**Background**

A purchasing association of machine shops, foundries and glass works buys for its members by open tender. Their workers lift castings and panes between machines by hand, and injuries and absence are rising. The members need a floor-standing six-axis industrial robot arm for handling and machine tending. Control cabinets are bought under another contract. The works' own fitters will look after the robots.

**Goals**

- Carry 30 kg, tool and workpiece together, with the centre of mass on the tool flange's axis and up to 50 mm in front of it.
- Reach 1,856 mm from the upright base axis to the wrist centre.
- Turn at 170°/s on axes 1 to 3, and at 350, 230 and 230°/s on axes 4 to 6.
- Swing at least 150° to either side about the base.
- Return to a taught point within ±0.1 mm.
- Hold the full load in any pose when the power fails.
- Allow routine lubrication and adjustment while the robot stays bolted to the floor.

**Constraints**

- Volume: 600 robots a year.
- Mass: 228 kg at most, the figure used for the sites' floor and transport plans.
- Moving: the works have single-hook hoists only.
- Floor: existing plinths have four M16 anchors on a 335 mm square.
- Tools: existing grippers fit the face ISO 9409-1-50-4-M6.
- Supply: three-phase 380 V, 3.8 kVA. All lines from the cabinet arrive in one plug at the base.
- Environment: coolant spray, grinding dust and glass dust, IP65.
- Price: no more than EUR 12,000 for the arm without its cabinet.

---

**What 30 kg asks at full stretch**

A shoulder 185 mm ahead of the base axis, a 760 mm upper arm, and a forearm 884.5 mm long and set 220 mm above the elbow reach 185 + 760 + √(220² + 884.5²) = 1,856 mm. The flange lies 122 mm beyond the wrist centre.

With the load 50 mm further out, axis 5 holds 294 N × 0.172 m = 51 N m, plus about 2 for the wrist. Axis 3 holds 294 × 1.083 = 319 N m, plus an estimated 187 for its links: 506. Axis 2 holds 294 × 1.843 = 542 N m, plus an estimated 720: 1,262.

**A serial arm without a balancer**

A parallel link could keep drive 3 down at the shoulder. That saves 16.3 kg × 9.81 × 0.76 m = 122 N m at axis 2, but it adds a second link with its joints and blocks the space into which the arm folds back. For holding, a balancer is needed only if the drive can't carry the arm.

A 9.8 N m motor through 201 to 1 gives 9.8 × 201 × 0.85 = 1,674 N m, and the cycloidal reducer is rated 1,600. That covers 1,262, so I use neither. Axis 3 has a 6.4 N m motor and a 161 to 1 reducer rated 600 N m, against 506.

The speeds fit too. At 170°/s motor 2 turns at 5,695 of its 6,000 rpm and motor 3 at 4,562 of 5,000. Axes 4 to 6 use 80 to 1 strain-wave units. Motor 4 turns at 4,667 of 6,000 rpm, and motors 5 and 6 at about 3,100.

**Leaving the middle of axis 1 free**

A motor on the base axis would be simplest, but thirteen leads must rise there. The motor therefore stands 108 mm behind the axis and drives a hollow reducer through a 24-tooth pinion and an 84-tooth wheel, 128.6 to 1 in all, which turns the motor at 3,644 of its 5,000 rpm. A tube of 52 mm bore carries the leads. The drive is rated 690 N m. The reducer allows a tilting moment of 3,920 N m; I estimate 3,300 when axis 2 pulls at its peak.

The price decides these gears. Case-hardened teeth would need grinding afterwards. I hob them from 42CrMo4 already tempered to 300 HB, so nothing distorts them later.

**Driving the wrist**

Motors at the elbow could drive axes 5 and 6 through nested shafts. That takes two long shafts with bearings and gears, and relieves axis 3 by only 3.2 kg × 9.81 × 0.66 m = 21 N m. I put two 400 W motors inside the forearm's fork, each with a toothed belt beside it. Axis 6 continues through a cross shaft and a mitre pair. Its belt passes axis 5, so the controller must turn motor 6 along with that axis.

Belts ahead of the reducers cost little accuracy. An error of 0.1 mm on a 23.9 mm pulley radius, divided by 80, moves the load by 0.009 mm at 172 mm.

A motor in line with axis 4 would close the bore through which four leads reach the fork. Motor 4 stands upright on the elbow instead and takes 80 mm of its length rather than 124. This costs a mitre pair in its own oil room, a layshaft and a belt. A 100 × 125 mm ball bearing in the nose shares the forearm's moment with reducer 4.

**Iron below the shoulder, aluminium above**

Everything above axis 2 loads that axis, so the upper arm, elbow, forearm and tilt housing are A356. Base and turret are ductile iron, which gives them stiffness.

At 600 a year, sand patterns cost far less than permanent dies, and they allow cored rooms. They ask for 1.5° of draft and 3 mm of stock on machined faces. Seats that must agree, such as the upper arm's two carrier seats, are cut in one set-up.

The upper arm's outer wall needs two core holes, 40 × 76 mm. A bead 14 mm wide and 4 mm high rims each on both faces. With a wall of 7 mm, like the arm's others, I estimate ±60 MPa there at the drives' peaks, about what the alloy endures. This wall is therefore 16 mm thick. The extra metal lies on its inside, as the conduit passes close outside. The rims are then 24 mm thick instead of 15, which leaves about 60 × 15 / 24 = ±38 MPa.

The covers over the conduit and its leads are laser-cut and folded DC01, which needs no press tool. Shafts, hubs and caps are turned. Motors, reducers, bearings, belts and seals are bought.

**Stops that can be replaced**

The controller ends axis 1 at ±170°. One degree later a buffered lug under the turret meets a 25 mm thick S355 bar in the base. The drive's peak pushes it with 2,050 N m / 0.147 m = 14 kN. A run at full speed should bend the bar instead of breaking the casting; the bent bar comes out through a window in the base. Axes 2 and 3 have cast lugs and polyurethane buffers, which absorb only a slow overrun. Both need absorbers and lugs that stop the loaded arm from full speed; their stroke has to be worked out and may cost travel.

**Thirteen leads past the moving joints**

Clips grip the harness at both ends of a 0.7 m length in axis 1, so 170° twists it by 243°/m; the cable allows 360. Nine leads go on through an outside conduit past axes 2 and 3. At the ends of travel it bends to radii of 63 and 77 mm, and its limit is 60. Four leads continue through axis 4, where 180° over 0.6 m is 300°/m.

**Building, lifting and care**

The turret with reducer 1 goes onto the base, then motor 1, drive 2 and the upper arm. The elbow and wrist are built on the bench and bolted on. The harness follows, and the covers close last.

An M12 eye on the elbow lifts the robot without its tool. Axis 2 leans 20° back and axis 3 turns 20° down, which brings the centre of mass under the hook.

Axis 1's grease enters behind the side cover and leaves at a plug in the base wall. Axes 2 and 3 have their own ports. Belt 4 is set from outside with a spanner, belts 5 and 6 by jack screws under their covers.

**Check against the brief**

- Payload: met at standstill by the drives' torque. Axis 2 has 1,600 N m for 1,262, axis 3 600 for 506, and axes 4 and 5 63 for 53. The tilting moments on reducers 2 to 6 are still to be checked against their makers' limits. The arm's fatigue strength at the core holes has a margin of 60 / 38 = 1.6 by my estimate and must be tested.
- Reach: met, 1,856 mm.
- Speeds: within the motors' speed limits. Lifting the full load at full stretch and speed would take 4.4 kW from axis 2's 3 kW motor. The controller's limit leaves it less than 3.8 kW, which it can still give only for moments. On such lifts axis 2 misses its 170°/s, and so does axis 3 when both lift, because the supply can't feed them. Axis 2 alone reaches at most 3,800 × 0.85 / 1,262 = 2.56 rad/s, or 147°/s. This miss stays open. A balancer for the arm's own 720 N m would leave 542 × 2.97 / 0.85 = 1.9 kW, but adds mass; a stronger motor 2 needs a larger supply, which the buyer would have to allow. The reducers' permitted speeds and the cycle times under load are to be tested.
- Base swing: met, ±170°.
- Repeatability: to be tested.
- Holding without power: met. The brakes hold 20 × 201 = 4,020 N m at axis 2, 12 × 161 = 1,932 at axis 3, and 1.3 × 80 = 104 at each wrist axis, against loads of 1,262, 506 and at most 53.
- Care while bolted down: met for lubrication of axes 1 to 4, through their plugs, and for belts 5 and 6. The wrist's mitres have no grease port: their packing must be shown to last, or the tilt housing needs one. Setting belt 4 is to be tested, because its spanner has little room to swing beside a screw head; flats 6 mm further out would clear it. Replacing the harness means lifting the base, because its lower clip is reached from below. So that nobody reaches under a hanging robot, each works is to get a floor stand to bolt the base to. It isn't in the model yet, and its tube walls and welds must be sized. It is welded from 80 mm steel tube, 500 mm high, and takes the base's four M16 bolts from above. Its tubes leave 290 mm free in the middle, so that the base's 284 mm bottom cover comes out. Its feet stand on a 1,500 mm square. At full stretch without a load the arm pulls with 720 N m at axis 2, and the robot's weight holds at least 252 × 9.81 × (0.75 − 0.185) = 1,397 N m against it, so the stand doesn't tip under a still arm. Drive 2's peak of 3,060 N m could tip it, so the main plug stays off until the robot is back on its plinth.
- Mass: missed. Base 59, turret 96, upper arm 37, elbow 36, forearm 20 and wrist 4 kg make about 252 kg, 11% over. The turret is the first place to save. It must be cast in A356 after all; walls that keep it stiff, and a stop lug and seats that hold in the weaker alloy, have to be worked out and must still save at least 24 kg, plus what the new stops add.
- Single hook: met if the supplier's certificate confirms the eye's 400 kg rating; the robot pulls with 2.5 kN.
- Anchors, tool face and single plug: met, with four 18 mm holes on a 335 mm square, four M6 on a 50 mm circle, and one socket for all thirteen leads.
- Supply: 380 V met, and 3.8 kVA met if the cabinet, which is bought under another contract, comes with a limit in its controller. Lifting at full stretch and speed would take 1,262 × 2.97 / 0.85 = 4.4 kW. If axis 3 lifted too, it would add 506 × 2.97 / 0.85 = 1.8 kW. The controller therefore keeps the whole cabinet, with its six drives, their losses and the 24 V supply, within 3.8 kVA, which gives up 170°/s on such lifts. The average over a cycle is to be tested.
- IP65: to be tested. The upper arm's hollow is open and relies on a drain.
- Price and volume: not costed. Quotes for 600 a year must show before release that the arm keeps to EUR 12,000. The tempered gears, sand castings, folded covers and catalogue drives serve it.

Three more weak spots remain. Axes 4 to 6 have no hard stops, so only the controller protects the leads through axis 4. The conduit has only 3 mm of bend radius in hand at axis 2, and no stop has yet been struck at full speed. Axis 4 needs a trailing stop, as it turns through 360°, the conduit a longer bow, and every stop a trial.

I haven't yet put these changes into the model below: the stops of axes 2, 3 and 4, the conduit's longer bow, the turret in A356, and the floor stand. All hold up its release.

design.py (build123d, millimetres) builds the pieces and their assembly, and ends with product, the parts list, where each made piece names the folder of its shop programs. Its other words: bodies: what moves as one, the first standing still; joins: how the copies of a body hold; joints: a tree, each at 0 in the pose drawn; couples: gears, screws, belts and cables; cables: drawn only; order: each copy with the way it comes from, and how far; show: about six seconds of the product at work; stands: false if it is held, hung or bolted down; mounted: what a wall, door or bench holds; carries: the load of its use; yearly: how many are made in a year; spec: the ratings, loads, sizes and flows of such a product; drives: what moves each axis; tools: tool points with their payload; unit: two parts of one bought reducer or screw. Part 1 of 5:

FILE: design.py
"""Six-axis floor robot, 30 kg payload, 1856 mm reach."""

import functools
import math
from bisect import bisect
from itertools import accumulate
from typing import NamedTuple

from build123d import *


# ---------------------------------------------------------------- How sizes are written down

WAYS = {"+X": (1, 0, 0), "-X": (-1, 0, 0), "+Y": (0, 1, 0), "-Y": (0, -1, 0), "+Z": (0, 0, 1), "-Z": (0, 0, -1)}


def on(x, y, z, way="+Z", turn=0):
    """A face at that point which looks that way, turned about its normal."""
    face = Plane((x, y, z), x_dir=(0, 1, 0) if way[1] == "X" else (1, 0, 0), z_dir=WAYS[way])
    return Plane(face.location * Rot(0, 0, turn))


def polar(radius, angle):
    return radius * math.cos(math.radians(angle)), radius * math.sin(math.radians(angle))


def circle_of(count, diameter, first=0):
    return [polar(diameter / 2, first + 360 * k / count) for k in range(count)]


def grid_of(width, height, x=0, y=0):
    return [(x + i * width / 2, y + j * height / 2) for i, j in ((-1, -1), (1, -1), (1, 1), (-1, 1))]


def oblong(x0, x1, y0, y1, radius):
    return [(x0, y0, radius), (x1, y0, radius), (x1, y1, radius), (x0, y1, radius)]


class Seat(NamedTuple):
    """A round face or bore: all inside d is cut away, from its floor up to rise. core: what is open before. mouth: height of the lead-in of an H7 bore."""
    name: str
    floor: Plane
    d: float
    rise: float
    core: float = 0
    mouth: float = 0


class Spigot(NamedTuple):
    """A round pilot of d by height that is left standing on a face. The face is cleared out to across, and up to rise."""
    name: str
    floor: Plane
    d: float
    height: float
    across: float
    rise: float


class Flat(NamedTuple):
    """A milled face, width by height, cleared up to rise."""
    name: str
    floor: Plane
    width: float
    height: float
    rise: float
    corner: float = 10


class Groove(NamedTuple):
    """A groove in a face, for an O-ring of that bore."""
    name: str
    floor: Plane
    bore: float


class Slot(NamedTuple):
    """A round-ended slot along the floor's x, whose flanks fit a pin. Its mouth, at rise, is chamfered."""
    name: str
    floor: Plane
    width: float
    length: float
    rise: float


class Cone(NamedTuple):
    """The long lead-in from a face into a bore of d, over which an O-ring is squeezed."""
    name: str
    floor: Plane
    d: float
    length: float


class Holes(NamedTuple):
    """Holes in a face. kind: drill, tap, ream, or sink for a flat-bottomed counterbore. above: metal that stands over the face."""
    name: str
    face: Plane
    points: list
    kind: str
    d: float
    depth: float
    above: float = 0


class Turned(NamedTuple):
    """A turned piece: (diameter, z) along its outside and its inside, z rising, and what is cut after the lathe."""
    outside: list
    inside: list = []
    cuts: list = []
    groove: tuple = ()  # round the outside: diameter, width, lower z
    recess: tuple = ()  # round the inside, likewise


class Sheet(NamedTuple):
    """A cut blank: corners (x, y, radius), holes (x, y, diameter), windows, and the edges that are folded down to depth."""
    thickness: float
    corners: list
    holes: list = []
    windows: list = []
    folded: tuple = ()
    depth: float = 0


class Motor(NamedTuple):
    """An AC servo motor with brake and absolute encoder."""
    name: str
    frame: float
    corner: float
    tail: float  # across the brake housing
    pilot: float
    pilot_h: float
    circle: float
    screw: float
    flange: float
    stator: float
    brake: float
    encoder: float
    shaft: float
    shaft_l: float
    key: tuple  # width, height, length
    plug: tuple  # diameter, length
    grams: float
    o_ring: tuple = ()  # bore and cord, in its face
    step: float = 1  # the shaft's shoulder is so much thicker
    proud: float = 0  # and stands so far out of the pilot


class Cycloid(NamedTuple):
    """A two-stage cycloidal reducer. z = 0 is the seat of its case, and the carrier's face looks up."""
    name: str
    ratio: float
    flange_d: float
    flange: float
    body: float
    back: float
    out: float
    carrier: float
    bore: float
    screw: float
    case_holes: list
    out_screw: float
    out_holes: list
    dowel: tuple
    grams: tuple  # of the whole unit, of one main bearing, and of the input gear


class Wave(NamedTuple):
    """A hollow strain wave unit. z = 0 is the lower face of its flange, and the output looks up."""
    name: str
    flange_d: float
    flange: float
    body: float
    back: float
    out: float
    out_d: float
    pilot: float
    bore: float
    input_d: float
    screw: float
    case_holes: list
    out_holes: list
    input_holes: list
    grams: float


class Buffer(NamedTuple):
    """A round polyurethane buffer with a threaded stud."""
    d: float
    height: float
    screw: float
    stud: float


class Clip(NamedTuple):
    """A cushioned cable clip, DIN 3016, that its screw draws shut round a bundle of d. reach: from the screw to the bundle's middle."""
    d: float
    width: float
    reach: float
    screw: float


# ---------------------------------------------------------------- Axes

SHOULDER_X, SHOULDER_Z = 185, 531.5
UPPER_ARM, ELBOW_RISE, FOREARM, WRIST = 760, 220, 884.5, 122
SHOULDER = Pos(SHOULDER_X, 0, SHOULDER_Z)
ELBOW = SHOULDER * Pos(0, 0, UPPER_ARM)
CENTRE = ELBOW * Pos(FOREARM, 0, ELBOW_RISE)  # of the wrist

# ---------------------------------------------------------------- General sizes

DRAFT, STOCK = 1.5, 3  # of sand castings
LEAD_IN, EDGE = 0.8, 0.5  # chamfers of milled bores and of turned edges
BROKEN_EDGE = 0.4  # of the castings' faced rims and open holes; it is cut, but not drawn
CONE_ANGLE = 15  # of an O-ring's lead-in, ISO 3601-2
PLAY, WIDE_PLAY = 0.03, 0.08  # off a spigot's diameter; off a large turned one
TIGHT, SNUG = 0.02, 0.01  # off a bearing's seat (N7), and on a large journal; on a small journal (k5)
SLIDE = 0.02  # play at a bearing's other ring (H7, g6): one ring of each is pressed and one slides
LIP, SEAL_FIT = 1.2, 0.3  # off the bore of a shaft seal's lip; on its rubber rim
PITCH = {3: 0.5, 4: 0.7, 5: 0.8, 6: 1, 8: 1.25, 10: 1.5, 12: 1.75, 24: 1.5}
CLEAR = {3: 3.4, 4: 4.5, 5: 5.5, 6: 6.6, 8: 9, 10: 11, 12: 13.5}
HEAD = {3: (5.5, 2.5), 4: (7, 3), 5: (8.5, 4), 6: (10, 5), 8: (13, 6), 10: (16, 8), 12: (18, 10)}  # ISO 4762: diameter, key
BUTTON = {4: (7.6, 2.2, 2.5), 5: (9.5, 2.75, 3), 6: (10.5, 3.3, 4)}  # ISO 7380: diameter, height, key
DRILL_POINT = 140
SHEET, BEND_R, GASKET = 2, 2, 1

# ---------------------------------------------------------------- Bought drives

LARGE = Motor("AC servo motor 130 frame, 3 kW, 9.8 N m, 6000 rpm, 24 V brake 20 N m, absolute encoder, shaft seal, IP65", 130, 22, 100, 110, 5, 145, 8, 12, 160, 40, 22, 24, 45, (8, 7, 32), (28, 28), 10600, (116, 2.5), 6, 2)
MEDIUM = LARGE._replace(name="AC servo motor 130 frame, 2 kW, 6.4 N m, 5000 rpm, 24 V brake 12 N m, absolute encoder, shaft seal, IP65", stator=116, grams=7400)
UPRIGHT = Motor("AC servo motor 80 frame, 400 W, 1.27 N m, 6000 rpm, 24 V brake 1.3 N m, absolute encoder, shaft seal, IP65", 80, 9, 78, 70, 3, 90, 5, 8, 66, 32, 26, 14, 30, (5, 5, 16), (14, 14), 2400, (73, 1.5), 6)
SMALL = Motor("AC servo motor 60 frame, 400 W, 1.27 N m, 6000 rpm, 24 V brake 1.3 N m, absolute encoder, shaft seal, IP65, with two angled plugs", 60, 7, 58, 50, 3, 70, 4, 7, 66, 30, 24, 14, 30, (5, 5, 16), (12, 6), 1600)
ANGLED_PLUG = (12, 14)  # across and high; from the socket to where the lead leaves
KEY_DEPTH = {5: (3, 2.3), 8: (4, 3.3)}  # DIN 6885: in the shaft, in the hub
KEY_END = 3  # from the key to the shaft's end


def clusters(outer, inner, step):
    """Three groups of screws, which lie between a carrier's three cranks."""
    return [polar(r, 90 + 120 * k + a) for k in range(3) for r, a in ((outer, -step), (outer, 0), (outer, step), (inner, -0.7 * step), (inner, 0.7 * step))]


REDUCER_1 = Cycloid("cycloidal reducer, hollow, size 120C, 36.75 to 1, 1176 N m, tilting moment 3920 N m", 36.75, 250, 28, 208, 8, 60, 190, 78, 10, circle_of(14, 230, 180 / 14), 12, circle_of(9, 144, 20), (72, 0), (20700, 760, 1340))
REDUCER_2 = Cycloid("cycloidal reducer, size 160N, 201 to 1, 1600 N m", 201, 238, 22, 202, 46, 48, 176, 30, 10, circle_of(16, 220, 11.25), 10, clusters(72, 50, 19), polar(72, 125), (22100, 700, 580))
REDUCER_3 = Cycloid("cycloidal reducer, size 60N, 161 to 1, 600 N m", 161, 184, 18, 150, 24, 38, 130, 30, 8, circle_of(16, 167, 11.25), 8, clusters(53, 36, 19), polar(53, 128), (8900, 510, 560))
WAVE_25 = Wave("strain wave reducer, sealed hollow unit size 25, 80 to 1, 63 N m", 115, 9, 90, 27.5, 21, 76, 44, 29, 42, 4, circle_of(12, 102, 15), circle_of(12, 57, 15), circle_of(6, 35.5), 2050)
WAVE_20 = Wave("strain wave reducer, sealed hollow unit size 20, 80 to 1, 34 N m", 95, 8, 74, 25.5, 19, 62, 34, 21, 34, 3, circle_of(12, 84, 15), circle_of(8, 46, 22.5), circle_of(6, 27.5), 1350)
WAVE_RATIO, WAVE_STUB = 80, 6  # the input end stands out of the body by WAVE_STUB
CORD, FINE_CORD, GROOVE_FOR = 2.5, 1.5, {2.5: 3.15, 1.5: 2}  # O-rings, and the width of their grooves
SQUEEZED = 0.8  # the depth of a groove, in cords
RECESS, CARRIER_O_RING = SQUEEZED * CORD, 40  # of an O-ring in a face; the bore of those between carrier and arm
POWER_D, SIGNAL_D = 11, 7  # leads
CARRIER_DOWEL, COLLAR_DOWEL = (10, 28), (6, 16)  # ISO 2338 m6; half of each lies in either piece
DOWEL_ROOM = 1  # at each end of a dowel's slot
WASHER = {8: (8.4, 16, 1.6), 10: (10.5, 20, 2)}  # ISO 7089, 300 HV: under the carriers' screws they keep the cast alloy under 180 MPa
THIN_BUFFER, FLAT_BUFFER, THICK_BUFFER = Buffer(25, 5, 5, 5), Buffer(40, 15, 8, 12), Buffer(40, 30, 8, 12)
HARNESS_CLIP, WRIST_CLIP, CLIP_BAND, CLIP_TABS = Clip(45, 20, 33, 6), Clip(17, 12, 21, 5), 2.5, 2  # the band with its cushion; both tabs together
TIE_W, TIE_T = 4.8, 1.3  # cable ties

BELT_PITCH, BELT_W, PULLEY_TEETH = 5, 9, 30  # HTD 5M
PULLEY_OD, PULLEY_RIM, PULLEY_L, PULLEY_HUB, PULLEY_MID = 46.6, 51, 25, (33, 11), 18
GROOVE_W, GROOVE_DEPTH, GROOVE_TIP_R = 3.2, 2.2, 0.5  # the round tips clear the roots of the belt's teeth
BELT_4, BELT_5, BELT_6 = 140, 185, 265  # between the pulleys
BELT_LENGTH, BELT_BACK = {4: 435, 5: 520, 6: 680}, 1.2  # along the cords; from the cords to the back
MITRE_MODULE, MITRE_TEETH, MITRE_FACE, MITRE_HUB, MITRE_SPIRAL = 2, 20, 8, 32, 35
MITRE_LEAD = 240  # of its teeth, where they enter the mesh
MITRE_TOE, MITRE_SET, MITRE_BACK = 15, 31, 37  # from the point where the axes cross
MITRE_SHIM = (14.1, 20, 0.5)  # DIN 988, chosen from 0.1 to 1 thick: it sets a mitre's mesh
MITRE_SEAT = MITRE_BACK + MITRE_SHIM[2]
BEARINGS = {"6002": (15, 32, 9), "6203": (17, 40, 12), "6816": (80, 100, 10), "6817": (85, 110, 13), "6820": (100, 125, 13)}


def o_ring_recess(name, face, bore, core=0, round_spigot=True):
    """The step in a face that holds an O-ring: round a spigot, with room to spread, or free, lying against the step's wall."""
    return Seat(name, face.offset(-RECESS), bore + 2 * (GROOVE_FOR[CORD] if round_spigot else CORD), RECESS, core)


def o_ring_groove(bore, z, cord=CORD):
    """The groove in a spigot that goes into that bore."""
    return bore - 2 * SQUEEZED * cord, GROOVE_FOR[cord], z


def dowel_hole(face, point, dowel):
    return Holes("dowel hole", face, [point], "ream", dowel[0], dowel[1] / 2 + 0.5)


def dowel_slot(face, point, dowel=CARRIER_DOWEL):
    """A carrier or hub is centred by its seat alone. Its dowel clocks it between the flanks of a slot (F7) that points at the axis."""
    hole = dowel_hole(face, point, dowel)
    floor = face.location * Pos(*point, -hole.depth) * Rot(0, 0, math.degrees(math.atan2(point[1], point[0])))
    return Slot("dowel slot", Plane(floor), hole.d + SLIDE, hole.d + 2 * DOWEL_ROOM, hole.depth)


# ---------------------------------------------------------------- Stops of axes 2 and 3: lugs of the upper arm meet buffers on cast seats

# x and z about axis 2, and length
REAR_LUG, FRONT_LUG, UPPER_FRONT_LUG = (-116, 380, 44), (70, 285, 60), (64, 640, 36)
UPPER_REAR_LUG = (-81, 675, 40)
LUG_T, STOP_Y, STOP_REACH = 22, -124, 22  # lugs and seats reach so far to either side of the buffers' middle


def stop_seat(axis, angle, lug, along, buffer):
    """The face that carries a buffer, which the lug meets when the arm has turned by that angle. axis: x and z of the joint. It leans by the draft."""
    side = math.copysign(1, lug[0])
    turned = on(axis[0], STOP_Y, axis[1], "-Y", -angle).location
    seat = on(lug[0] + side * (LUG_T / 2 + buffer.height), along, 0, "-X" if side > 0 else "+X").location
    return Plane(turned * seat * Rot(side * DRAFT, 0, 0))


def seat_corner(seat, parting, along, radius):
    """The corner of an outline on the parting, from which the draft leads to that seat."""
    corner = seat.from_local_coords((along, (parting - seat.origin.Y) / seat.y_dir.Y, 0))
    return corner.X, corner.Z, radius


def buffer_thread(seat, buffer):
    return Holes("buffer thread", seat, [(0, 0)], "tap", buffer.screw, buffer.stud + 2)


def clip_thread(seat, clip):
    return Holes("cable clip thread", seat, [(0, 0)], "tap", clip.screw, 14)


# ---------------------------------------------------------------- Base

FOOT, FOOT_H, FOOT_TONGUE = 396, 18, (-290, 248, 116)  # the tongue runs under the box and the front block
ANCHORS, FOOT_HOLES = grid_of(335, 335), grid_of(360, 250)  # four M16; two dowels and two jack screws
LIFT_HOLES, LIFT_SEAT = grid_of(250, 352), 24  # four M12 in bosses, for the eye bolts of a four-leg sling: DIN 580, shank 20.5 long, 240 kg each at 45 degrees
BOND = on(230, -84, 36)  # a boss with the screw for the plant's bonding lead
BASE_TOP, BASE_WALL = 194, 7
BASE_CONE = [(193, FOOT_H), (184, 44, 60), (177, 85, 200), (172, BASE_TOP + STOCK)]
DECK_LOW, DECK_Z = 86, 106  # the deck under reducer 1
BOX_X, BOX_Y, BOX_TOP, BOX_LOW = -330, 100, 157, 10
BLOCK = (228, 45, 108)  # front end, half width, height
FRONT_RIB = (190, 11, BASE_TOP - 2)  # likewise
HATCH_D, HATCH_SEAT, HATCH_DEPTH, HATCH_RIM = 250, 286, 6, 20
HATCH_HOLES = circle_of(6, 268, 30)
PLUG_Z = 86
PLATE_FACE = on(BOX_X, 0, PLUG_Z, "-X")
PLATE_W, PLATE_H, PLATE_T = 192, 130, 10  # thick enough for blind threads
PLATE_WINDOW = oblong(-76, 76, -46, 46, 10)
PLATE_HOLES = [*grid_of(172, 110), *grid_of(72, 110)]
SOCKET_FLANGE, SOCKET_HOLES, SOCKET_CUT = oblong(-21.5, 21.5, -56.5, 56.5, 4), grid_of(32, 103), (35, 82)  # heavy-duty connector, size 16B
SOCKET_L = 93.5  # of its housing and hood
BOARD, BOARD_AT, BOARD_POST, POST_STUD = (46, 76, 1.6), (49, 0), 10, 6
BOARD_HOLES, BOARD_PLUGS = grid_of(38, 68), (26, -24)
EARTH = on(BOX_X + 30, -63, PLUG_Z + 25, "-X")  # on a lug of the casting
CAP_FACE, CAP_D, CAP_H = on(-266, 0, BOX_TOP), 72, 40
CAP_HOLES, BATTERY_HOLES, BATTERY_SOCKET = [(0, -26), (0, 26)], [(-24, 0), (24, 0)], (-11, 20)  # the cell is unplugged under its cap
BATTERY_PLUG_H = 16
RATING_PLATE = Sheet(0.5, oblong(-36, 36, -22, 22, 3))
RATING_AT = (-286, 116)
TUBE_D, TUBE_BORE, TUBE_L, TUBE_FLANGE = 60, 52, 176, 6
TUBE_HOLES = circle_of(4, 76, 45)
GREASE_OUT, GREASE_STEP, GREASE_WELL = on(12, 174, 95, "+Y"), 60, 52  # axis 1's outlet in the far wall; its channel runs in a rib to a well at this y
DECK_DRAIN = Plane(Rot(0, 0, 29) * on(0, 176, DECK_Z + 3, "+Y").location)  # square to the far wall, at the deck's level
DECK_O_RING, RAIN_O_RING = 116, 170  # inside and outside the carrier's screws: against grease, against water
# x, y and diameter of each lead in the tube: power and encoder of motors 1 and 2, then the nine that go on together through the conduit
BUNDLE, BUNDLE_Y = [(0, 0, POWER_D), *[(x, y, SIGNAL_D) for x, y in circle_of(8, 22, 22.5)]], -8
HARNESS = [(7, 13.5, POWER_D), (17.5, 7, SIGNAL_D), (-7, 13.5, POWER_D), (-17.5, 7, SIGNAL_D), *[(x, y + BUNDLE_Y, d) for x, y, d in BUNDLE]]
LOOP_Y, LOOP_Z = 120, 46  # the harness's last straight in the base
BASE_CLIP = on(-55, LOOP_Y - HARNESS_CLIP.reach, LOOP_Z + HARNESS_CLIP.d / 2 + CLIP_BAND, "-Z", 90)  # on a boss above the hatch
# The stop of axis 1: a lug under the turret, with a buffer on each side, meets a bar of mild steel that stands in a slot of the far wall. The bar takes the drive's peak (14 kN) without set.
# A run at full speed and reach (1030 J) bends its neck, at 1.3 kN m, by about 37 degrees: the turret goes on 8 degrees against 6 to 9.5 kN m, and the arm yields at 11. The bent bar comes out through a window
STOP_1_R, STOP_1_Z, STOP_1_T, STOP_1_END = 147, 180, 20, 161
BAR_T, BAR_SLOT, BAR_FOOT, BAR_ROOT, BAR_SCREW_Z = 25, 30, 108, 142, 118  # the slot's width, its lower and its upper end
BAR_SIDE = [(BAR_SLOT / 2 - 0.3, BAR_FOOT + 0.5, 10), (BAR_SLOT / 2 - 0.3, BAR_ROOT, 0), (11, BAR_ROOT + 6, 6), (6, 174, 10), (6, BASE_TOP - 2, 3)]
BAR_SEAT, WINDOW_FACE = on(0, STOP_1_R - BAR_T / 2, 0, "+Y"), on(0, 166, 0, "+Y")
WINDOW_HOLES = [(-36, -126), (36, -126)]
BUTTRESS = [(60, 129, 6), (60, 158, 4), (25, 170, 4)]
ZERO_1_Z = 185  # each axis has a pair of reamed holes across its joint, in which a pin or gauge finds its zero

BASE_CUTS = [  # seats and holes
    Flat("mounting face", on(-21, 0, 0, "-Z"), 600, 450, STOCK, 25),
    Seat("hatch seat", on(0, 0, HATCH_DEPTH, "-Z"), HATCH_SEAT, HATCH_DEPTH, HATCH_D),
    Seat("underside of the deck", on(0, 0, DECK_LOW, "-Z"), 176, STOCK + 1, TUBE_D - 8),
    o_ring_recess("tube O-ring", on(0, 0, DECK_LOW, "-Z"), TUBE_D, TUBE_D - 8),
    Holes("hatch threads", on(0, 0, HATCH_DEPTH, "-Z"), HATCH_HOLES, "tap", 5, 9, HATCH_DEPTH),
    Holes("tube threads", on(0, 0, DECK_LOW, "-Z"), TUBE_HOLES, "tap", 5, 10),
    Seat("rim", on(0, 0, BASE_TOP), 356, STOCK, 316),
    Seat("carrier seat", on(0, 0, DECK_Z), REDUCER_1.carrier, 5, TUBE_D - 8, 4),
    Seat("top of the deck", on(0, 0, DECK_Z + 4), 216, STOCK + 1, REDUCER_1.carrier - 8),
    o_ring_recess("deck O-ring and grease way", on(0, 0, DECK_Z), DECK_O_RING, TUBE_D - 8, False),
    Groove("outer O-ring", on(0, 0, DECK_Z - RECESS), RAIN_O_RING),
    Seat("tube bore", on(0, 0, DECK_LOW - 1), TUBE_D, DECK_Z - RECESS - DECK_LOW + 1, TUBE_D - 8, DECK_Z - RECESS - DECK_LOW + 1),
    Holes("carrier holes", on(0, 0, DECK_Z), [(x, -y) for x, y in REDUCER_1.out_holes], "drill", CLEAR[12], 22),
    dowel_slot(on(0, 0, DECK_Z), REDUCER_1.dowel),
    Holes("grease plug seat", GREASE_OUT.offset(5), [(0, 0)], "sink", 22, 5),
    Holes("grease channel, outer step", GREASE_OUT, [(0, 0)], "drill", 8.5, GREASE_STEP),
    Holes("grease channel", GREASE_OUT.offset(-GREASE_STEP), [(0, 0)], "drill", 7, GREASE_OUT.origin.Y - GREASE_STEP - GREASE_WELL + 7),
    Holes("grease plug thread", GREASE_OUT, [(0, 0)], "tap", 10, 12),
    Holes("grease well", on(0, 0, DECK_Z - RECESS), [(GREASE_OUT.origin.X, GREASE_WELL)], "drill", 6.5, DECK_Z - RECESS - GREASE_OUT.origin.Z),
    Holes("zero hole", on(FRONT_RIB[0] - 2, 0, ZERO_1_Z, "+X"), [(0, 0)], "ream", 6, 25),
    Holes("bonding seat", BOND.offset(2), [(0, 0)], "sink", 32, 2),
    Holes("bonding thread", BOND, [(0, 0)], "tap", 8, 15),
    Holes("anchor seats", on(0, 0, FOOT_H), ANCHORS, "sink", 34, 2),
    Holes("eye seats", on(0, 0, LIFT_SEAT + 2), LIFT_HOLES, "sink", 38, 2),
    Holes("lifting threads", on(0, 0, LIFT_SEAT), LIFT_HOLES, "tap", 12, LIFT_SEAT + 4, 2),
    Holes("anchor holes", on(0, 0, FOOT_H - 2), ANCHORS, "drill", 18, FOOT_H, 2),
    Holes("dowel holes", on(0, 0, FOOT_H), FOOT_HOLES[::2], "ream", 12, FOOT_H + 1),
    Holes("jack threads", on(0, 0, FOOT_H), FOOT_HOLES[1::2], "tap", 10, FOOT_H + 4),
    Seat("cap seat", CAP_FACE, CAP_D + 16, STOCK),
    Holes("cap threads", CAP_FACE, CAP_HOLES + BATTERY_HOLES, "tap", 4, 11),
    Holes("drain", DECK_DRAIN, [(0, 0)], "drill", 8, 16, 1),
    Flat("window face", Plane(WINDOW_FACE.location * Pos(0, -BAR_FOOT - 47)), 150, 96, 11),
    Flat("stop window", Plane(WINDOW_FACE.location * Pos(0, -BAR_ROOT - 33, -14)), 72, 64, 14),
    Flat("stop slot", Plane(BAR_SEAT.location * Pos(0, -BAR_FOOT - 24)), BAR_SLOT, 48, WINDOW_FACE.origin.Y - BAR_SEAT.origin.Y),
    Holes("stop bar thread", BAR_SEAT, [(0, -BAR_SCREW_Z)], "tap", 6, 12),
    Holes("window threads", WINDOW_FACE, WINDOW_HOLES, "tap", 5, 10),
    clip_thread(BASE_CLIP, HARNESS_CLIP),
    Holes("battery socket thread", CAP_FACE, [BATTERY_SOCKET], "tap", 10, 11),
    Flat("connector face", PLATE_FACE.shift_origin((BOX_X, 0, PLUG_Z - 2)), 250, 200, STOCK + 3, 25),
    Holes("plate threads", PLATE_FACE, PLATE_HOLES, "tap", 5, 11),
    Holes("earth seat", EARTH.offset(STOCK), [(0, 0)], "sink", 24, STOCK),
    Holes("earth thread", EARTH, [(0, 0)], "tap", 5, 15, STOCK),
]
STOP_BAR = Sheet(BAR_T, BAR_SIDE + [(-x, z, r) for x, z, r in BAR_SIDE[::-1]])
STOP_BAR_CUTS = [Holes("screw hole", Plane.XY, [(0, BAR_SCREW_Z)], "drill", CLEAR[6], BAR_T + 1)]
STOP_COVER = Sheet(SHEET, oblong(-48, 48, 2 - BASE_TOP, -BAR_FOOT - 2, 6), [(x, y, CLEAR[5]) for x, y in WINDOW_HOLES])  # keeps fingers from the lug
BOTTOM_COVER = Sheet(SHEET, oblong(-142, 142, -142, 142, 142), [(x, y, CLEAR[5]) for x, y in HATCH_HOLES])
HATCH_GASKET = BOTTOM_COVER._replace(thickness=GASKET, windows=[oblong(-HATCH_D / 2, HATCH_D / 2, -HATCH_D / 2, HATCH_D / 2, HATCH_D / 2)])
CONNECTOR_PLATE = Sheet(PLATE_T, oblong(-PLATE_W / 2, PLATE_W / 2, -PLATE_H / 2, PLATE_H / 2, 10), [], [oblong(-SOCKET_CUT[0] / 2, SOCKET_CUT[0] / 2, -SOCKET_CUT[1] / 2, SOCKET_CUT[1] / 2, 2)])
CONNECTOR_PLATE_CUTS = [
    Holes("screw holes", Plane.XY, PLATE_HOLES, "drill", CLEAR[5], PLATE_T + 1),
    Holes("socket threads", Plane.XY, SOCKET_HOLES, "tap", 4, 7.1),
    Holes("post threads", on(0, 0, -PLATE_T, "-Z"), [(BOARD_AT[0] + x, -BOARD_AT[1] - y) for x, y in BOARD_HOLES], "tap", 3, POST_STUD + 1),
]
CONNECTOR_GASKET = CONNECTOR_PLATE._replace(thickness=GASKET, holes=[(x, y, CLEAR[5]) for x, y in PLATE_HOLES], windows=[PLATE_WINDOW])
BATTERY_CAP = Turned([(CAP_D, 0), (CAP_D, CAP_H - 5), (CAP_D - 8, CAP_H)], [(CAP_D - 8, 0), (CAP_D - 8, CAP_H - 5), (0, CAP_H - 5)],
                     [Holes("screw holes", on(0, 0, CAP_H), CAP_HOLES, "drill", CLEAR[4], 6)])
CABLE_TUBE = Turned([(90, -TUBE_FLANGE), (90, 0), (TUBE_D - WIDE_PLAY, 0), (TUBE_D - WIDE_PLAY, TUBE_L - 4), (TUBE_D - 3, TUBE_L)],
                    [(TUBE_BORE + 11, -TUBE_FLANGE), (TUBE_BORE + 3, -2.5), (TUBE_BORE, 5), (TUBE_BORE, TUBE_L)],  # with a bell mouth for the harness
                    [Holes("screw holes", on(0, 0, -TUBE_FLANGE, "-Z"), TUBE_HOLES, "drill", CLEAR[5], TUBE_FLANGE + 1)])

# ---------------------------------------------------------------- Turret

CASE_1_Z = DECK_Z + REDUCER_1.out
# Wheel and pinion are finish-hobbed from steel that is already quenched and tempered to 300 HB, so nothing distorts them afterwards. Their flanks bear 510 MPa at the drive's peak, and last at 750.
# A gear maker would case-harden them and grind the flanks
MODULE, WHEEL_TEETH, PINION_TEETH, BACKLASH = 2, 84, 24, 0.1
WHEEL_Z, WHEEL_W, WHEEL_HOLES = 208, 18, circle_of(6, 104)
MOTOR_1_X, MOTOR_1_Z = -MODULE * (WHEEL_TEETH + PINION_TEETH) / 2, 292
GEAR_BEARING_Z, TUBE_SEAL_Z = 232, 247
HARNESS_SEAL_Z, HARNESS_SEAL_D, HARNESS_SEAL_L = 281, 56, 14  # the top of its boss: the seal turns with the turret
TURRET_CLIP = on(HARNESS_CLIP.reach, HARNESS_CLIP.d / 2 + CLIP_BAND, HARNESS_SEAL_Z + 14, "-Y")  # on a post above the seal: the leads hang from it through the tube
STOPS_1 = [Plane(Pos(side * STOP_1_T / 2, -STOP_1_R, STOP_1_Z) * Rot(0, 0, -side * DRAFT) * on(0, 0, 0, way).location) for side, way in ((-1, "-X"), (1, "+X"))]
TURRET_WALL, TURRET_DECK = 8, 408
TURRET_TUB = [(0, CASE_1_Z - STOCK - 5), (127, CASE_1_Z - STOCK), (129, 194), (177, 198), (187, 222, 30), (187, 350), (191, 362), (191, 402, 10), (0, TURRET_DECK + 4)]  # the lip stands out by 4
WHEEL_ROOF = 239
TURRET_WELL = [(0, HARNESS_SEAL_Z), (44, HARNESS_SEAL_Z), (46, 258), (56, 258), (60, WHEEL_ROOF), (98, WHEEL_ROOF), (102, 204), (169, 207), (179, 227), (180, 290), (180.5, 392), (0, TURRET_DECK - 5)]
NEAR_Y, MOTOR_2_Y = -96, 80  # the rim beside the upper arm, and the motor's face
CASE_2_Y = NEAR_Y + REDUCER_2.out - 6
BOSS_R = 132
PILOT_2, RECESS_2 = 32, REDUCER_2.flange_d + 6  # the length of reducer 2's pilot; the room for its flange
ZERO_2_R, ZERO_2_ANGLE = 140, 105  # in a rib on the boss
BOSS = [(0, -MOTOR_2_Y - STOCK), (99, -MOTOR_2_Y - STOCK), (101, -58), (BOSS_R - 1, -14), (BOSS_R, 0), (BOSS_R - 2.5, STOCK - NEAR_Y), (0, STOCK - NEAR_Y)]
UPRIGHT_SIDE = [(70, 224, 8), (202, 224, 8), (205, 293, 120), (288, 478, 20), (80, 478, 20)]
GUSSET_SIDE = [(-70, 380, 4), (100, 380, 4), (100, 462, 4), (-4, 440, 70), (-70, 396, 4)]
GUSSET_ROOM, GUSSET_INSIDE = oblong(72, 88, 380, 444, 5), 82  # the far gusset's root is cored out to an even wall, as far as this y
PAD_Y = -176  # the faces that carry the conduit's clamps
STOPS_2 = [stop_seat((SHOULDER_X, SHOULDER_Z), -101, REAR_LUG, REAR_LUG[1], THICK_BUFFER), stop_seat((SHOULDER_X, SHOULDER_Z), 158, FRONT_LUG, FRONT_LUG[1] - 9, THICK_BUFFER)]
GABLE = [(-186, 214, 8), (164, 214, 8), (164, 299, 12), (57, 353, 30), (-10, 357, 30), (-110, 338, 14), seat_corner(STOPS_2[0], 0, -36, 6), seat_corner(STOPS_2[0], 0, 28, 10)]
FRONT_SEAT = [(150, 214, 5), seat_corner(STOPS_2[1], 0, 26, 5), seat_corner(STOPS_2[1], 0, -26, 5), (150, 262, 5)]
GABLE_WINDOW = [(-146, 244, 10), (46, 244, 14), (46, 305, 10), (-104, 305, 14), (-146, 268, 10)]
CLAMP_H, CLAMP_W, CLAMP_L, CLAMP_SCREWS, CONDUIT_D = 42, 62, 20, 48, 36
TURRET_CLAMP = on(56, PAD_Y, 312, "-Y", -38)
SIDE_POSTS = [(-168, 243), (-168, 288), (146, 243), (146, 286)]
SIDE_COVER = Sheet(SHEET, [(-183, 229, 0), (161, 229, 0), (161, 297, 0), (118, 319, 0), (56, 351, 0), (-3, 355, 0), (-3, 311, 20), (-50, 311, 20), (-50, 347, 0), (-183, 322, 0)],
                   [(x, y, CLEAR[5]) for x, y in SIDE_POSTS], folded=(0, 1, 2, 4, 8, 9), depth=CLAMP_H + SHEET - 0.5)
HOOD_POSTS, HOOD_H = [(12, -52), (12, 52)], 60
HOOD = Sheet(SHEET, [(-46, -60, 0), (46, -60, 0), (46, 60, 0), (-46, 60, 0)], [(x, y, CLEAR[5]) for x, y in HOOD_POSTS], folded=(0, 1, 2), depth=HOOD_H + SHEET - 1.5)
SIGHT_PLUG = on(-26, NEAR_Y + 1, 378, "-Y")  # shuts a hole into the dry well, through which the leads are seen
LIP_SCREWS, LIP_SEAT = [(-156, -78), (-156, 78)], 401.5  # they blank two accessory threads
DRAIN, GREASE_IN = on(183, NEAR_Y + 2, 272, "-Y"), on(MOTOR_1_X, -58, 258, "-Y")  # of the dry upright; of axis 1, behind the side cover
GREASE_2 = [(0, -76), (0, 76)]
LEADS_2 = (6, 340)  # where motor 2's power and encoder leads leave the turret
GROMMET_D, GROMMET_L, GROMMET_FIT = 18, 7, 1.4  # the hole, which the small motors' plugs pass; the rubber is so much larger
TWIN_D, TWIN_LEADS = 32, (5, -8)  # the hole that a large motor's two plugs pass, one after the other; where its leads lie in the grommet
DECK_HOLES = [polar(150, angle) for angle in (45, 75, 105, 135)]
CASE_2 = on(SHOULDER_X, CASE_2_Y, SHOULDER_Z, "-Y")
MOTOR_1, MOTOR_2 = on(MOTOR_1_X, 0, MOTOR_1_Z), on(SHOULDER_X, MOTOR_2_Y, SHOULDER_Z, "+Y")


def flange_holes(motor):
    return circle_of(4, motor.circle, 45)


def clamp_holes(x=0, y=0, turn=0):
    return [(x + dx, y + dy) for dx, dy in circle_of(2, CLAMP_SCREWS, turn + 180)]


TURRET_CUTS = [  # seats and holes
    Seat("case face", on(0, 0, CASE_1_Z, "-Z"), 276, STOCK + 2, REDUCER_1.body - 8),
    Seat("case pilot", on(0, 0, CASE_1_Z + 10, "-Z"), REDUCER_1.body, 10 + STOCK + 2, 180, 10),
    Seat("gear bearing seat", on(0, 0, GEAR_BEARING_Z + 10, "-Z"), BEARINGS["6816"][1] + SLIDE, 12, 72, 12),
    Seat("bearing relief", on(0, 0, GEAR_BEARING_Z + 12, "-Z"), 94, 2, 72),
    Seat("tube seal seat", on(0, 0, TUBE_SEAL_Z + 8, "-Z"), 80, 11, 72, 11),
    Seat("harness seal seat", on(0, 0, HARNESS_SEAL_Z, "-Z"), HARNESS_SEAL_D, HARNESS_SEAL_L + 2, HARNESS_SEAL_D - 6),
    Holes("zero 1 hole", on(TURRET_TUB[2][0], 0, ZERO_1_Z, "+X"), [(0, 0)], "ream", 6, 10),
    *[buffer_thread(seat, THIN_BUFFER) for seat in STOPS_1],
    clip_thread(TURRET_CLIP, HARNESS_CLIP),
    Holes("case threads", on(0, 0, CASE_1_Z, "-Z"), REDUCER_1.case_holes, "tap", 10, 20),
    Flat("motor 1 face", MOTOR_1, 131, 131, STOCK, 22),
    Seat("motor 1 pilot", MOTOR_1.offset(-7), LARGE.pilot, 7, 102, 7),
    Holes("motor 1 threads", MOTOR_1, flange_holes(LARGE), "tap", 8, 22),
    Holes("accessory threads", on(0, 0, TURRET_DECK - 2), DECK_HOLES, "tap", 8, 16, 2),
    Holes("drains", on(0, 0, 193, "-Z"), [(x, -y) for x, y in DECK_HOLES], "drill", 6.8, 16),
    Holes("hood threads", on(0, 0, TURRET_DECK), HOOD_POSTS, "tap", 5, 14),
    Holes("lip screw seats", on(0, 0, LIP_SEAT + 3), LIP_SCREWS, "sink", 12, 3),
    Holes("lip threads", on(0, 0, LIP_SEAT), LIP_SCREWS, "tap", 6, 12),
    Seat("shoulder rim", CASE_2.offset(CASE_2_Y - NEAR_Y), 2 * BOSS_R + 10, STOCK, REDUCER_2.flange_d),
    Seat("reducer 2 recess", CASE_2.offset(STOCK), RECESS_2, CASE_2_Y - NEAR_Y - STOCK, REDUCER_2.flange_d),
    Seat("reducer 2 seat", CASE_2, RECESS_2, STOCK, REDUCER_2.body - 6),
    Seat("reducer 2 pilot", CASE_2.offset(-PILOT_2 - 1), REDUCER_2.body, PILOT_2 + 1, REDUCER_2.body - 6, PILOT_2 + 1),
    Holes("reducer 2 threads", CASE_2, REDUCER_2.case_holes, "tap", 10, 21),
    Flat("cover face", on(-11, PAD_Y, 295, "-Y"), 380, 146, STOCK),
    Holes("cover threads", on(0, PAD_Y, 0, "-Y"), SIDE_POSTS, "tap", 5, 13),
    Holes("clamp threads", TURRET_CLAMP, clamp_holes(), "tap", 5, 13),
    *[cut for face in (DRAIN, GREASE_IN) for cut in (Holes("plug seat", face.offset(2), [(0, 0)], "sink", 22, 2), Holes("plug thread", face, [(0, 0)], "tap", 10, 13, 2))],
    Holes("sight plug seat", SIGHT_PLUG.offset(4), [(0, 0)], "sink", 34, 4),
    Holes("sight plug thread", SIGHT_PLUG, [(0, 0)], "tap", 24, 13, 4),
    *[buffer_thread(seat, THICK_BUFFER) for seat in STOPS_2],
    Holes("zero 2 hole", on(SHOULDER_X, NEAR_Y + 1, SHOULDER_Z, "-Y"), [polar(ZERO_2_R, ZERO_2_ANGLE)], "ream", 8, 12),
    Seat("motor 2 face", MOTOR_2, 206, STOCK, 102),
    Seat("motor 2 pilot", MOTOR_2.offset(-17), LARGE.pilot, 17, 102, 17),
    Holes("motor 2 threads", MOTOR_2, flange_holes(LARGE), "tap", 8, 15),
    Holes("grease ports", MOTOR_2, GREASE_2, "tap", 10, 20),
    Holes("lead hole", on(LEADS_2[0], 190, LEADS_2[1], "+Y"), [(0, 0)], "sink", TWIN_D, 13),
]
WHEEL_JOURNAL = BEARINGS["6816"][0] + TIGHT
CENTRE_WHEEL = Turned([(MODULE * (WHEEL_TEETH + 2), 0), (MODULE * (WHEEL_TEETH + 2), WHEEL_W), (85, WHEEL_W), (85, GEAR_BEARING_Z - WHEEL_Z), (WHEEL_JOURNAL, GEAR_BEARING_Z - WHEEL_Z), (WHEEL_JOURNAL, GEAR_BEARING_Z - WHEEL_Z + 10)],
                      [(72, 0), (72, 5), (64, 5), (64, GEAR_BEARING_Z - WHEEL_Z + 10)],
                      [Holes("head seats", on(0, 0, WHEEL_W), WHEEL_HOLES, "sink", 11, 7), Holes("screw holes", on(0, 0, WHEEL_W - 7), WHEEL_HOLES, "drill", CLEAR[6], 12, 7)])
# The motor's end screw draws the pinion against the shaft's shoulder: 18 kN hold 120 N m of tilt, against 55 at the drive's peak
PINION_Z, PINION_W, PINION_HUB, PINION_POCKET, END_WASHER = WHEEL_Z - 1, 20, 40, (32, 15), (8.4, 30, 6)
PINION_L = MOTOR_1_Z - LARGE.pilot_h - LARGE.proud - PINION_Z
PINION = Turned([(MODULE * (PINION_TEETH + 2), 0), (MODULE * (PINION_TEETH + 2), PINION_W), (PINION_HUB, PINION_W), (PINION_HUB, PINION_L)],
                [(PINION_POCKET[0], 0), PINION_POCKET, (LARGE.shaft, PINION_POCKET[1]), (LARGE.shaft, PINION_L)])

# ---------------------------------------------------------------- Upper arm, about axis 2

CARRIER_Y = CASE_2_Y - REDUCER_2.out
ARM_PARTING, ARM_WALL, ARM_INNER = -120, 7, -104
# height, rear edge, front edge, outer face
ARM_ROWS = [(-120, -120, 120, -174), (24, -118, 117, -174), (75, -111, 100, -174), (135, -107, 82, -173), (245, -116, 71, -173), (380, -116, 68, -173),
            (545, -106, 64, -173), (610, -97, 64, -168), (690, -87, 70, -154), (740, -85, 84, -148), (UPPER_ARM + 85, -85, 85, -146)]
ARM_HOLLOW = (160, 588)  # where the core begins and ends, a wall away from the dishes
ARM_WINDOWS, ARM_WINDOW_W, ARM_WINDOW_L = [(-18, 290), (-18, 470)], 40, 76  # core holes under the cover
ARM_FACE, ARM_OUTER_WALL, BEAD_W, BEAD_H, BEAD_SLOPE = ARM_ROWS[4][3], 16, 14, 4, 45  # the outer wall is thickened inward, for fatigue; a bead rims each core hole on both its sides
ARM_DRAIN = on(ARM_WINDOWS[0][0], ARM_INNER, ARM_HOLLOW[0] + 5, "+Y")  # at the hollow's floor, for water that comes in by the core holes
ARM_HOLES, ARM_BOSS = [(x, z + dz) for x, z in ARM_WINDOWS for dz in (-30, 30)], 14  # M8, for accessories; the metal round them
ARM_CLAMPS = [(-4, 186, 0), (-27, 552, 6)]  # x, z and lean
ARM_CLAMP_HOLES = [hole for clamp in ARM_CLAMPS for hole in clamp_holes(*clamp)]
ARM_LUGS = [REAR_LUG, FRONT_LUG, (62, 548, 36), UPPER_FRONT_LUG, UPPER_REAR_LUG]
ZERO_3 = polar(101, -70)  # about axis 3, in the elbow's rim
SHOULDER_DISH, ELBOW_DISH = (170, -128), (134, -126)  # diameter; floor
ARM_COVER = Sheet(SHEET, [(-75, 152, 0), (45, 163, 0), (45, 569, 0), (-75, 586, 0)], [(x, z, CLEAR[5]) for x, z in ARM_CLAMP_HOLES], folded=(1, 3), depth=CLAMP_H + SHEET - 0.5)


def arm_hub(name, z, reducer, dish):
    inner, outer = on(0, CARRIER_Y, z, "+Y"), on(0, dish[1], z, "-Y")
    return [
        Seat(f"{name} boss", inner.offset(3), reducer.carrier + 40, STOCK, reducer.carrier - 30),
        Seat(f"{name} carrier seat", inner, reducer.carrier, 3 + STOCK, 0, 3),
        o_ring_recess(f"{name} O-ring", inner, CARRIER_O_RING, 0, False),
        Seat(f"{name} dish", outer, dish[0] - 2, STOCK),
        Holes(f"{name} screw holes", outer, reducer.out_holes, "drill", CLEAR[reducer.out_screw], CARRIER_Y - dish[1] + 1),
        dowel_slot(inner, (reducer.dowel[0], -reducer.dowel[1])),
        Holes(f"{name} grease port", outer, [(0, 0)], "tap", 10, CARRIER_Y - dish[1] + 4),
    ]


ARM_CUTS = [  # seats and holes
    *arm_hub("shoulder", 0, REDUCER_2, SHOULDER_DISH),
    *arm_hub("elbow", UPPER_ARM, REDUCER_3, ELBOW_DISH),
    Holes("zero 2 hole", on(0, ARM_INNER, 0, "+Y"), [polar(ZERO_2_R, -ZERO_2_ANGLE)], "ream", 8, 62),
    Holes("zero 3 hole", on(ZERO_3[0], ARM_INNER, UPPER_ARM + ZERO_3[1], "+Y"), [(0, 0)], "ream", 6, 44),
    Holes("accessory threads", on(0, ARM_INNER, 0, "+Y"), [(x, -z) for x, z in ARM_HOLES], "tap", 8, ARM_BOSS + 4),
    Holes("drain", ARM_DRAIN, [(0, 0)], "drill", 8, ARM_WALL + 2),
    *[Flat("clamp pad", on(x, PAD_Y, z, "-Y"), 90, 50, STOCK) for x, z, _ in ARM_CLAMPS],
    Holes("clamp threads", on(0, PAD_Y, 0, "-Y"), ARM_CLAMP_HOLES, "tap", 5, 14),
]

# ---------------------------------------------------------------- Elbow, about axis 3

CASE_3_Y, MOTOR_3_Y, HEAD_Y, ELBOW_PAD_Y = CARRIER_Y + REDUCER_3.out, 62, 94, -146
ELBOW_FRONT, HEAD_BACK, HEAD_TOP, ELBOW_WALL = 165, 50, 311, 9
LAYSHAFT_Z = ELBOW_RISE - BELT_4
MOTOR_4_X, PLATFORM = -20, LAYSHAFT_Z + 45
ELBOW_SIDE = [(-108, PLATFORM + 4, 10), (-108, -288, 108), (ELBOW_FRONT + 6, 30, 14), (ELBOW_FRONT + 6, PLATFORM + 4, 5)]
HEAD_SIDE = oblong(HEAD_BACK, ELBOW_FRONT + 8, PLATFORM - 8, HEAD_TOP + 1, 14)
ELBOW_PAD = oblong(HEAD_BACK, 203, PLATFORM - 3, HEAD_TOP + 1, 14)
FRONT_WALL, PAD_WALL = 24, 19  # the threads in them are blind
GLAND_AT, GLAND_T = (103, 234), 3  # the plate that shuts the belt's room, with nine leads through it
GLAND_FACE = on(GLAND_AT[0], ELBOW_PAD_Y, GLAND_AT[1], "-Y")
GLAND_WINDOW, GLAND_HOLES = oblong(-33, 33, -39, 39, 8), grid_of(82, 96)
GLAND_TWIN, GLAND_SINGLES = (-13, 21), [(20, 25), *[(x, y) for y in (-7, -28) for x in (-21, 0, 21)]]
GLAND_LEADS = [*[(GLAND_TWIN[0] + x, GLAND_TWIN[1]) for x in TWIN_LEADS], *GLAND_SINGLES]  # motor 3's two come first

BELT_HATCH = Sheet(GLAND_T, oblong(-48, 48, -55, 55, 7), [(x, y, CLEAR[4]) for x, y in GLAND_HOLES])  # in the far wall, beside belt 4's long run: a hand lays the belt on and tries its tension
HATCH_4_FACE = on(104.5, HEAD_Y + 6, 186, "+Y")
GLAND_PLATE = BELT_HATCH._replace(holes=[*BELT_HATCH.holes, (*GLAND_TWIN, TWIN_D), *[(x, y, GROMMET_D) for x, y in GLAND_SINGLES]])
GLAND_GASKET = BELT_HATCH._replace(thickness=GASKET, windows=[GLAND_WINDOW])
GREASE_ROOM = [(-95, PLATFORM - 12, 10), (-95, -253, 95), (152, 31, 6), (64, 31, 6), (64, PLATFORM - 12, 10)]
# Axis 4's mitres run in a room of their own, in 0.3 litres of gear oil, which wets them in any pose. Its section across x, its ends, and the walls round it
MITRE_ROOM, MITRE_ENDS, MITRE_WALLS = [(-33, 54, 6), (30, 54, 6), (MOTOR_3_Y - 16, 70, 6), (MOTOR_3_Y - 16, PLATFORM - 12, 4), (-33, PLATFORM - 12, 6)], (-53, 64), oblong(-60, 80, 46, PLATFORM + 5, 8)
OIL_FILL, OIL_LEVEL = on(-30, MOTOR_3_Y, 74, "+Y"), on(40, MOTOR_3_Y - 5, 98, "+Y")  # the upper plug vents the room and shows the level
CASE_3, MOTOR_3, MOTOR_4 = on(0, CASE_3_Y, 0, "-Y"), on(0, MOTOR_3_Y, 0, "+Y"), on(MOTOR_4_X, 0, PLATFORM)
NOSE_FACE, PORT = on(ELBOW_FRONT, 0, ELBOW_RISE, "+X"), on(ELBOW_FRONT, 0, LAYSHAFT_Z, "+X")
PORT_D, PORT_HOLES, NOSE_HOLES = 72, circle_of(4, 83, 45), circle_of(8, 163, 22.5)
MITRE_4 = on(MOTOR_4_X, 0, LAYSHAFT_Z, "+X", 90)
PULLEY_MID_Z = 6.5  # of the belt on a reducer's pulley
BELT_4_X = ELBOW_FRONT - WAVE_25.back - WAVE_STUB - PULLEY_MID_Z
LAY_PULLEY = BELT_4_X - MOTOR_4_X - PULLEY_MID  # where the pulley's hub begins, from the mitres' apex
CARTRIDGE_D, CARTRIDGE_SEAT, CARTRIDGE_HOLES = 44, 114, circle_of(4, 60, 45)
ELBOW_CLAMP = on(102, ELBOW_PAD_Y, 152, "-Y", -38)
ELBOW_POSTS = [(68, 296), (186, 296), (186, 142)]
PAD_DRAINS, EAR, EAR_HOLE = [(186, 168), (186, 272)], oblong(-122, -100, 40, 73, 6), (-114.5, 65)  # of the pocket behind the cover; for a hose's clip; the fixture's screws go through all three
ELBOW_COVER = Sheet(SHEET, [(90, 126, 0), (124, 126, 0), (177, 126, 0), (199, 126, 22), (199, 148, 0), (199, HEAD_TOP - 4, 0), (54, HEAD_TOP - 4, 0), (54, 162, 0)],
                    [(x, y, CLEAR[5]) for x, y in ELBOW_POSTS], folded=(1, 4, 5, 6), depth=CLAMP_H + SHEET - 0.5)
STOPS_3 = [stop_seat((0, 0), -angle, lug, lug[1] - UPPER_ARM, buffer) for angle, lug, buffer in ((77, UPPER_FRONT_LUG, THICK_BUFFER), (-99, UPPER_REAR_LUG, FLAT_BUFFER))]
STOP_BLOCK = [seat_corner(STOPS_3[0], NEAR_Y, 25, 4), seat_corner(STOPS_3[0], NEAR_Y, -25, 4), (ELBOW_FRONT, PLATFORM + 6, 4), (110, PLATFORM + 6, 4)]
STOP_LEDGE = [seat_corner(STOPS_3[1], NEAR_Y, -36, 4), seat_corner(STOPS_3[1], NEAR_Y, 44, 4), (-24, PLATFORM + 16, 4), (-103, PLATFORM + 16, 4)]
REAR_PADS, TOP_PAD = [oblong(-121, -100, 14, 56, 6), oblong(-114, -96, -30, 4, 6)], oblong(87, 113, HEAD_TOP - 10, HEAD_TOP + 7, 6)  # for the user's valves and hoses
EYE = on(151, 0, HEAD_TOP - 3)  # bears the whole robot on a shackle; it hangs plumb with axis 2 leaning 20 degrees back and the forearm level
EYE_BORE, EYE_WIRE, EYE_RISE, EYE_COLLAR = 15, 9, 20, (22, 7)  # collar eye bolt M12, BS 4278; the rise is from the seat to the ring's middle
EYE_SCREW, EYE_SHANK, EYE_BOSS = 12, 18, (30, 32)  # the boss, across and deep, keeps the thread blind
IDLER_WALL, IDLER_BOSS = FRONT_WALL + 2, 19  # the stud stands on a boss that is spot-faced from behind, through its bore
IDLER_FOOT = on(ELBOW_FRONT - IDLER_WALL, -31, 126, "+X", 90)  # belt 4 is set from outside, by turning the idler's stud with its key
IDLER_BACK, IDLER_LEAD_IN = Plane(IDLER_FOOT.location * Rot(180, 0, 0)), 2  # the stud goes in from here, with its O-ring greased
IDLER_THROW, IDLER_TURN, IDLER_SHANK, IDLER_DOG, DOG_ROOM = 6, -34, (14, 15), 4.5, 2
# A guard stands between belt 4 and the leads, which are tied to its back. Its holes and ties are given by y, and by z from axis 4
GUARD_FACE, GUARD_SPACER, GUARD_HOLES = on(106, 0, ELBOW_RISE, "+X"), 35, [(-26, 26), (32, -8)]
GUARD_SEAT = GUARD_FACE.offset(-SHEET - GUARD_SPACER)
WRIST_TIES, UPPER_TIES = [(-84, 0), (-70, 0)], [(-70, 41), (26, 41)]
WRIST_BUNDLE, UPPER_BUNDLE = (2 * SIGNAL_D, 2 * SIGNAL_D), (2 * SIGNAL_D, POWER_D + SIGNAL_D)  # deep and high
BELT_GUARD = Sheet(SHEET, [(-94, -17, 5), (-15, -17, 2), (-15, 15, 15), (15, 15, 15), (15, -17, 2), (42, -17, 5), (42, 57, 5), (-94, 57, 5)], [(y, z, CLEAR[5]) for y, z in GUARD_HOLES],
                   [oblong(y - 4, y + 4, z + side * (high / 2 + 1) - 1.5, z + side * (high / 2 + 1) + 1.5, 0.5) for ties, (_, high) in ((WRIST_TIES, WRIST_BUNDLE), (UPPER_TIES, UPPER_BUNDLE)) for y, z in ties for side in (-1, 1)])
LEADS_3, TOOL_LEAD = (GLAND_AT[0] + GLAND_TWIN[0], 262), (124, 262)  # where motor 3's leads and the tool signals leave the far wall
LEADS_4 = [PLATFORM + UPRIGHT.stator + UPRIGHT.brake / 2, PLATFORM + UPRIGHT.stator + UPRIGHT.brake + UPRIGHT.encoder / 2]
GREASE_3 = [(-76, 0), (0, 76)]

ELBOW_CUTS = [  # seats and holes
    Seat("rim", CASE_3.offset(CASE_3_Y - NEAR_Y), 222, STOCK, 186),
    Seat("reducer 3 seat", CASE_3, 190, CASE_3_Y - NEAR_Y, REDUCER_3.body - 6),
    Seat("reducer 3 pilot", CASE_3.offset(-REDUCER_3.back - 3), REDUCER_3.body, REDUCER_3.back + 3, REDUCER_3.body - 6, REDUCER_3.back + 3),
    Holes("reducer 3 threads", CASE_3, REDUCER_3.case_holes, "tap", 8, 19),
    *[buffer_thread(seat, THICK_BUFFER) for seat in STOPS_3],
    Holes("zero hole", on(0, NEAR_Y, 0, "-Y"), [ZERO_3], "ream", 6, 10),
    Flat("cover face", on(127, ELBOW_PAD_Y, 217, "-Y"), 204, 240, STOCK, 25),
    Holes("cover threads", on(0, ELBOW_PAD_Y, 0, "-Y"), ELBOW_POSTS, "tap", 5, 13),
    Holes("pocket drains", on(0, NEAR_Y - 10, 0, "-Y"), PAD_DRAINS, "drill", 6.6, 11),
    Holes("ear hole", on(0, NEAR_Y, 0, "-Y"), [EAR_HOLE], "drill", 6.6, 13),
    Holes("clamp threads", ELBOW_CLAMP, clamp_holes(), "tap", 5, 13),
    Holes("gland plate threads", GLAND_FACE, GLAND_HOLES, "tap", 4, 10),
    Seat("motor 3 face", MOTOR_3, 182, STOCK, 102),
    Seat("motor 3 pilot", MOTOR_3.offset(-17), LARGE.pilot, 17, 102, 17),
    Holes("motor 3 threads", MOTOR_3, flange_holes(MEDIUM), "tap", 8, 15),
    Holes("grease ports", MOTOR_3, GREASE_3, "tap", 10, 20),
    Holes("oil fill", OIL_FILL, [(0, 0)], "tap", 10, 20),
    Holes("oil level seat", OIL_LEVEL.offset(2), [(0, 0)], "sink", 22, 2),
    Holes("oil level thread", OIL_LEVEL, [(0, 0)], "tap", 10, 14, 2),
    Holes("motor 3 lead hole", on(LEADS_3[0], HEAD_Y, LEADS_3[1], "+Y"), [(0, 0)], "sink", TWIN_D, ELBOW_WALL + 1),
    Holes("tool lead hole", on(TOOL_LEAD[0], HEAD_Y, TOOL_LEAD[1], "+Y"), [(0, 0)], "drill", GROMMET_D, 11),
    Flat("belt hatch face", HATCH_4_FACE, 116, 130, STOCK),
    Holes("belt hatch threads", HATCH_4_FACE, GLAND_HOLES, "tap", 4, 10),
    Flat("front face", on(ELBOW_FRONT, 4, 172, "+X"), 196, 310, 9),
    Seat("reducer 4 pilot", NOSE_FACE.offset(-25), WAVE_25.body, 25, WAVE_25.body - 6, 25),
    Holes("reducer 4 threads", NOSE_FACE, WAVE_25.case_holes, "tap", 4, 13),
    Holes("nose threads", NOSE_FACE, NOSE_HOLES, "tap", 6, 14),
    Seat("port", PORT.offset(-25), PORT_D, 25, PORT_D - 6, 25),
    Holes("port threads", PORT, PORT_HOLES, "tap", 4, 10),
    Seat("idler bore", IDLER_FOOT.offset(-STOCK - 1), IDLER_SHANK[0], IDLER_WALL + STOCK + 1),
    Seat("idler seat", IDLER_BACK, IDLER_BOSS + 2.5, STOCK),
    Cone("idler lead-in", IDLER_BACK, IDLER_SHANK[0], IDLER_LEAD_IN),
    Holes("guard threads", GUARD_SEAT, GUARD_HOLES, "tap", 5, 10),
    Seat("cartridge face", MITRE_4.offset(CARTRIDGE_SEAT), PORT_D - 1, STOCK, CARTRIDGE_D - 6),
    Seat("cartridge bore", MITRE_4.offset(CARTRIDGE_SEAT - 31), CARTRIDGE_D, 31, CARTRIDGE_D - 6, 31),
    Holes("cartridge threads", MITRE_4.offset(CARTRIDGE_SEAT), CARTRIDGE_HOLES, "tap", 4, 11),
    Flat("motor 4 face", MOTOR_4, 96, 96, 5),
    Seat("motor 4 pilot", MOTOR_4.offset(-13), UPRIGHT.pilot, 13, UPRIGHT.pilot - 6, 13),
    Holes("motor 4 threads", MOTOR_4, flange_holes(UPRIGHT), "tap", 5, 13.5),
    Holes("eye seat", EYE.offset(4), [(0, 0)], "sink", EYE_COLLAR[0] + 2, 4),
    Holes("eye thread", EYE, [(0, 0)], "tap", EYE_SCREW, EYE_SHANK + 3, 4),
    Holes("top pad threads", on(100, 0, HEAD_TOP + 6), [(0, -40), (0, 40)], "tap", 6, 11),
    Holes("rear pad threads", on(-121, -20, 35, "-X"), [(-40, 0), (40, 0)], "tap", 6, 15),
    Holes("motor 4 lead holes", on(HEAD_BACK, 0, 0, "-X"), [(0, -z) for z in LEADS_4], "drill", GROMMET_D, 14),
]
PORT_CAP = Turned([(PORT_D - WIDE_PLAY, -11), (PORT_D - WIDE_PLAY, 0), (92, 0), (92, 4)], [], [Holes("screw holes", on(0, 0, 4), PORT_HOLES, "drill", CLEAR[4], 5)], o_ring_groove(PORT_D, -7))
IDLER_BORE, IDLER_D, IDLER_W = BEARINGS["6203"]
IDLER_SEAT = BELT_4_X + IDLER_W / 2 - IDLER_FOOT.origin.X
IDLER_END = IDLER_SEAT - IDLER_W + 0.5
IDLER_PINS = [(IDLER_BORE + SNUG, IDLER_SEAT), (IDLER_BORE + 4, IDLER_SEAT + 1)]  # off centre: the journal, and the shoulder for its inner ring
IDLER_STUD = Turned([(34, IDLER_END), (34, 0), (IDLER_SHANK[0] - PLAY, 0), (IDLER_SHANK[0] - PLAY, IDLER_SHANK[1])], [],
                    [Holes("bearing's thread", on(IDLER_THROW, 0, IDLER_END, "-Z"), [(0, 0)], "tap", 6, 11.5), Holes("clamp thread", on(0, 0, IDLER_SHANK[1]), [(0, 0)], "tap", 6, 14),
                     Holes("clamp thread's mouth", on(0, 0, IDLER_SHANK[1]), [(0, 0)], "drill", CLEAR[6], IDLER_DOG), Flat("dog", on(0, 10, IDLER_SHANK[1] - IDLER_DOG), 40, 20, IDLER_DOG)],
                    o_ring_groove(IDLER_SHANK[0], 3, FINE_CORD))
# Its dog drives the stud's. A 13 mm spanner holds the flats, which stand clear of the nose's flange, while the screw through it clamps both to the wall
KEY_TIP, KEY_HEAD, KEY_FLATS = IDLER_SHANK[1] - IDLER_DOG + DOG_ROOM - IDLER_WALL, (18, 22), (13, 8)
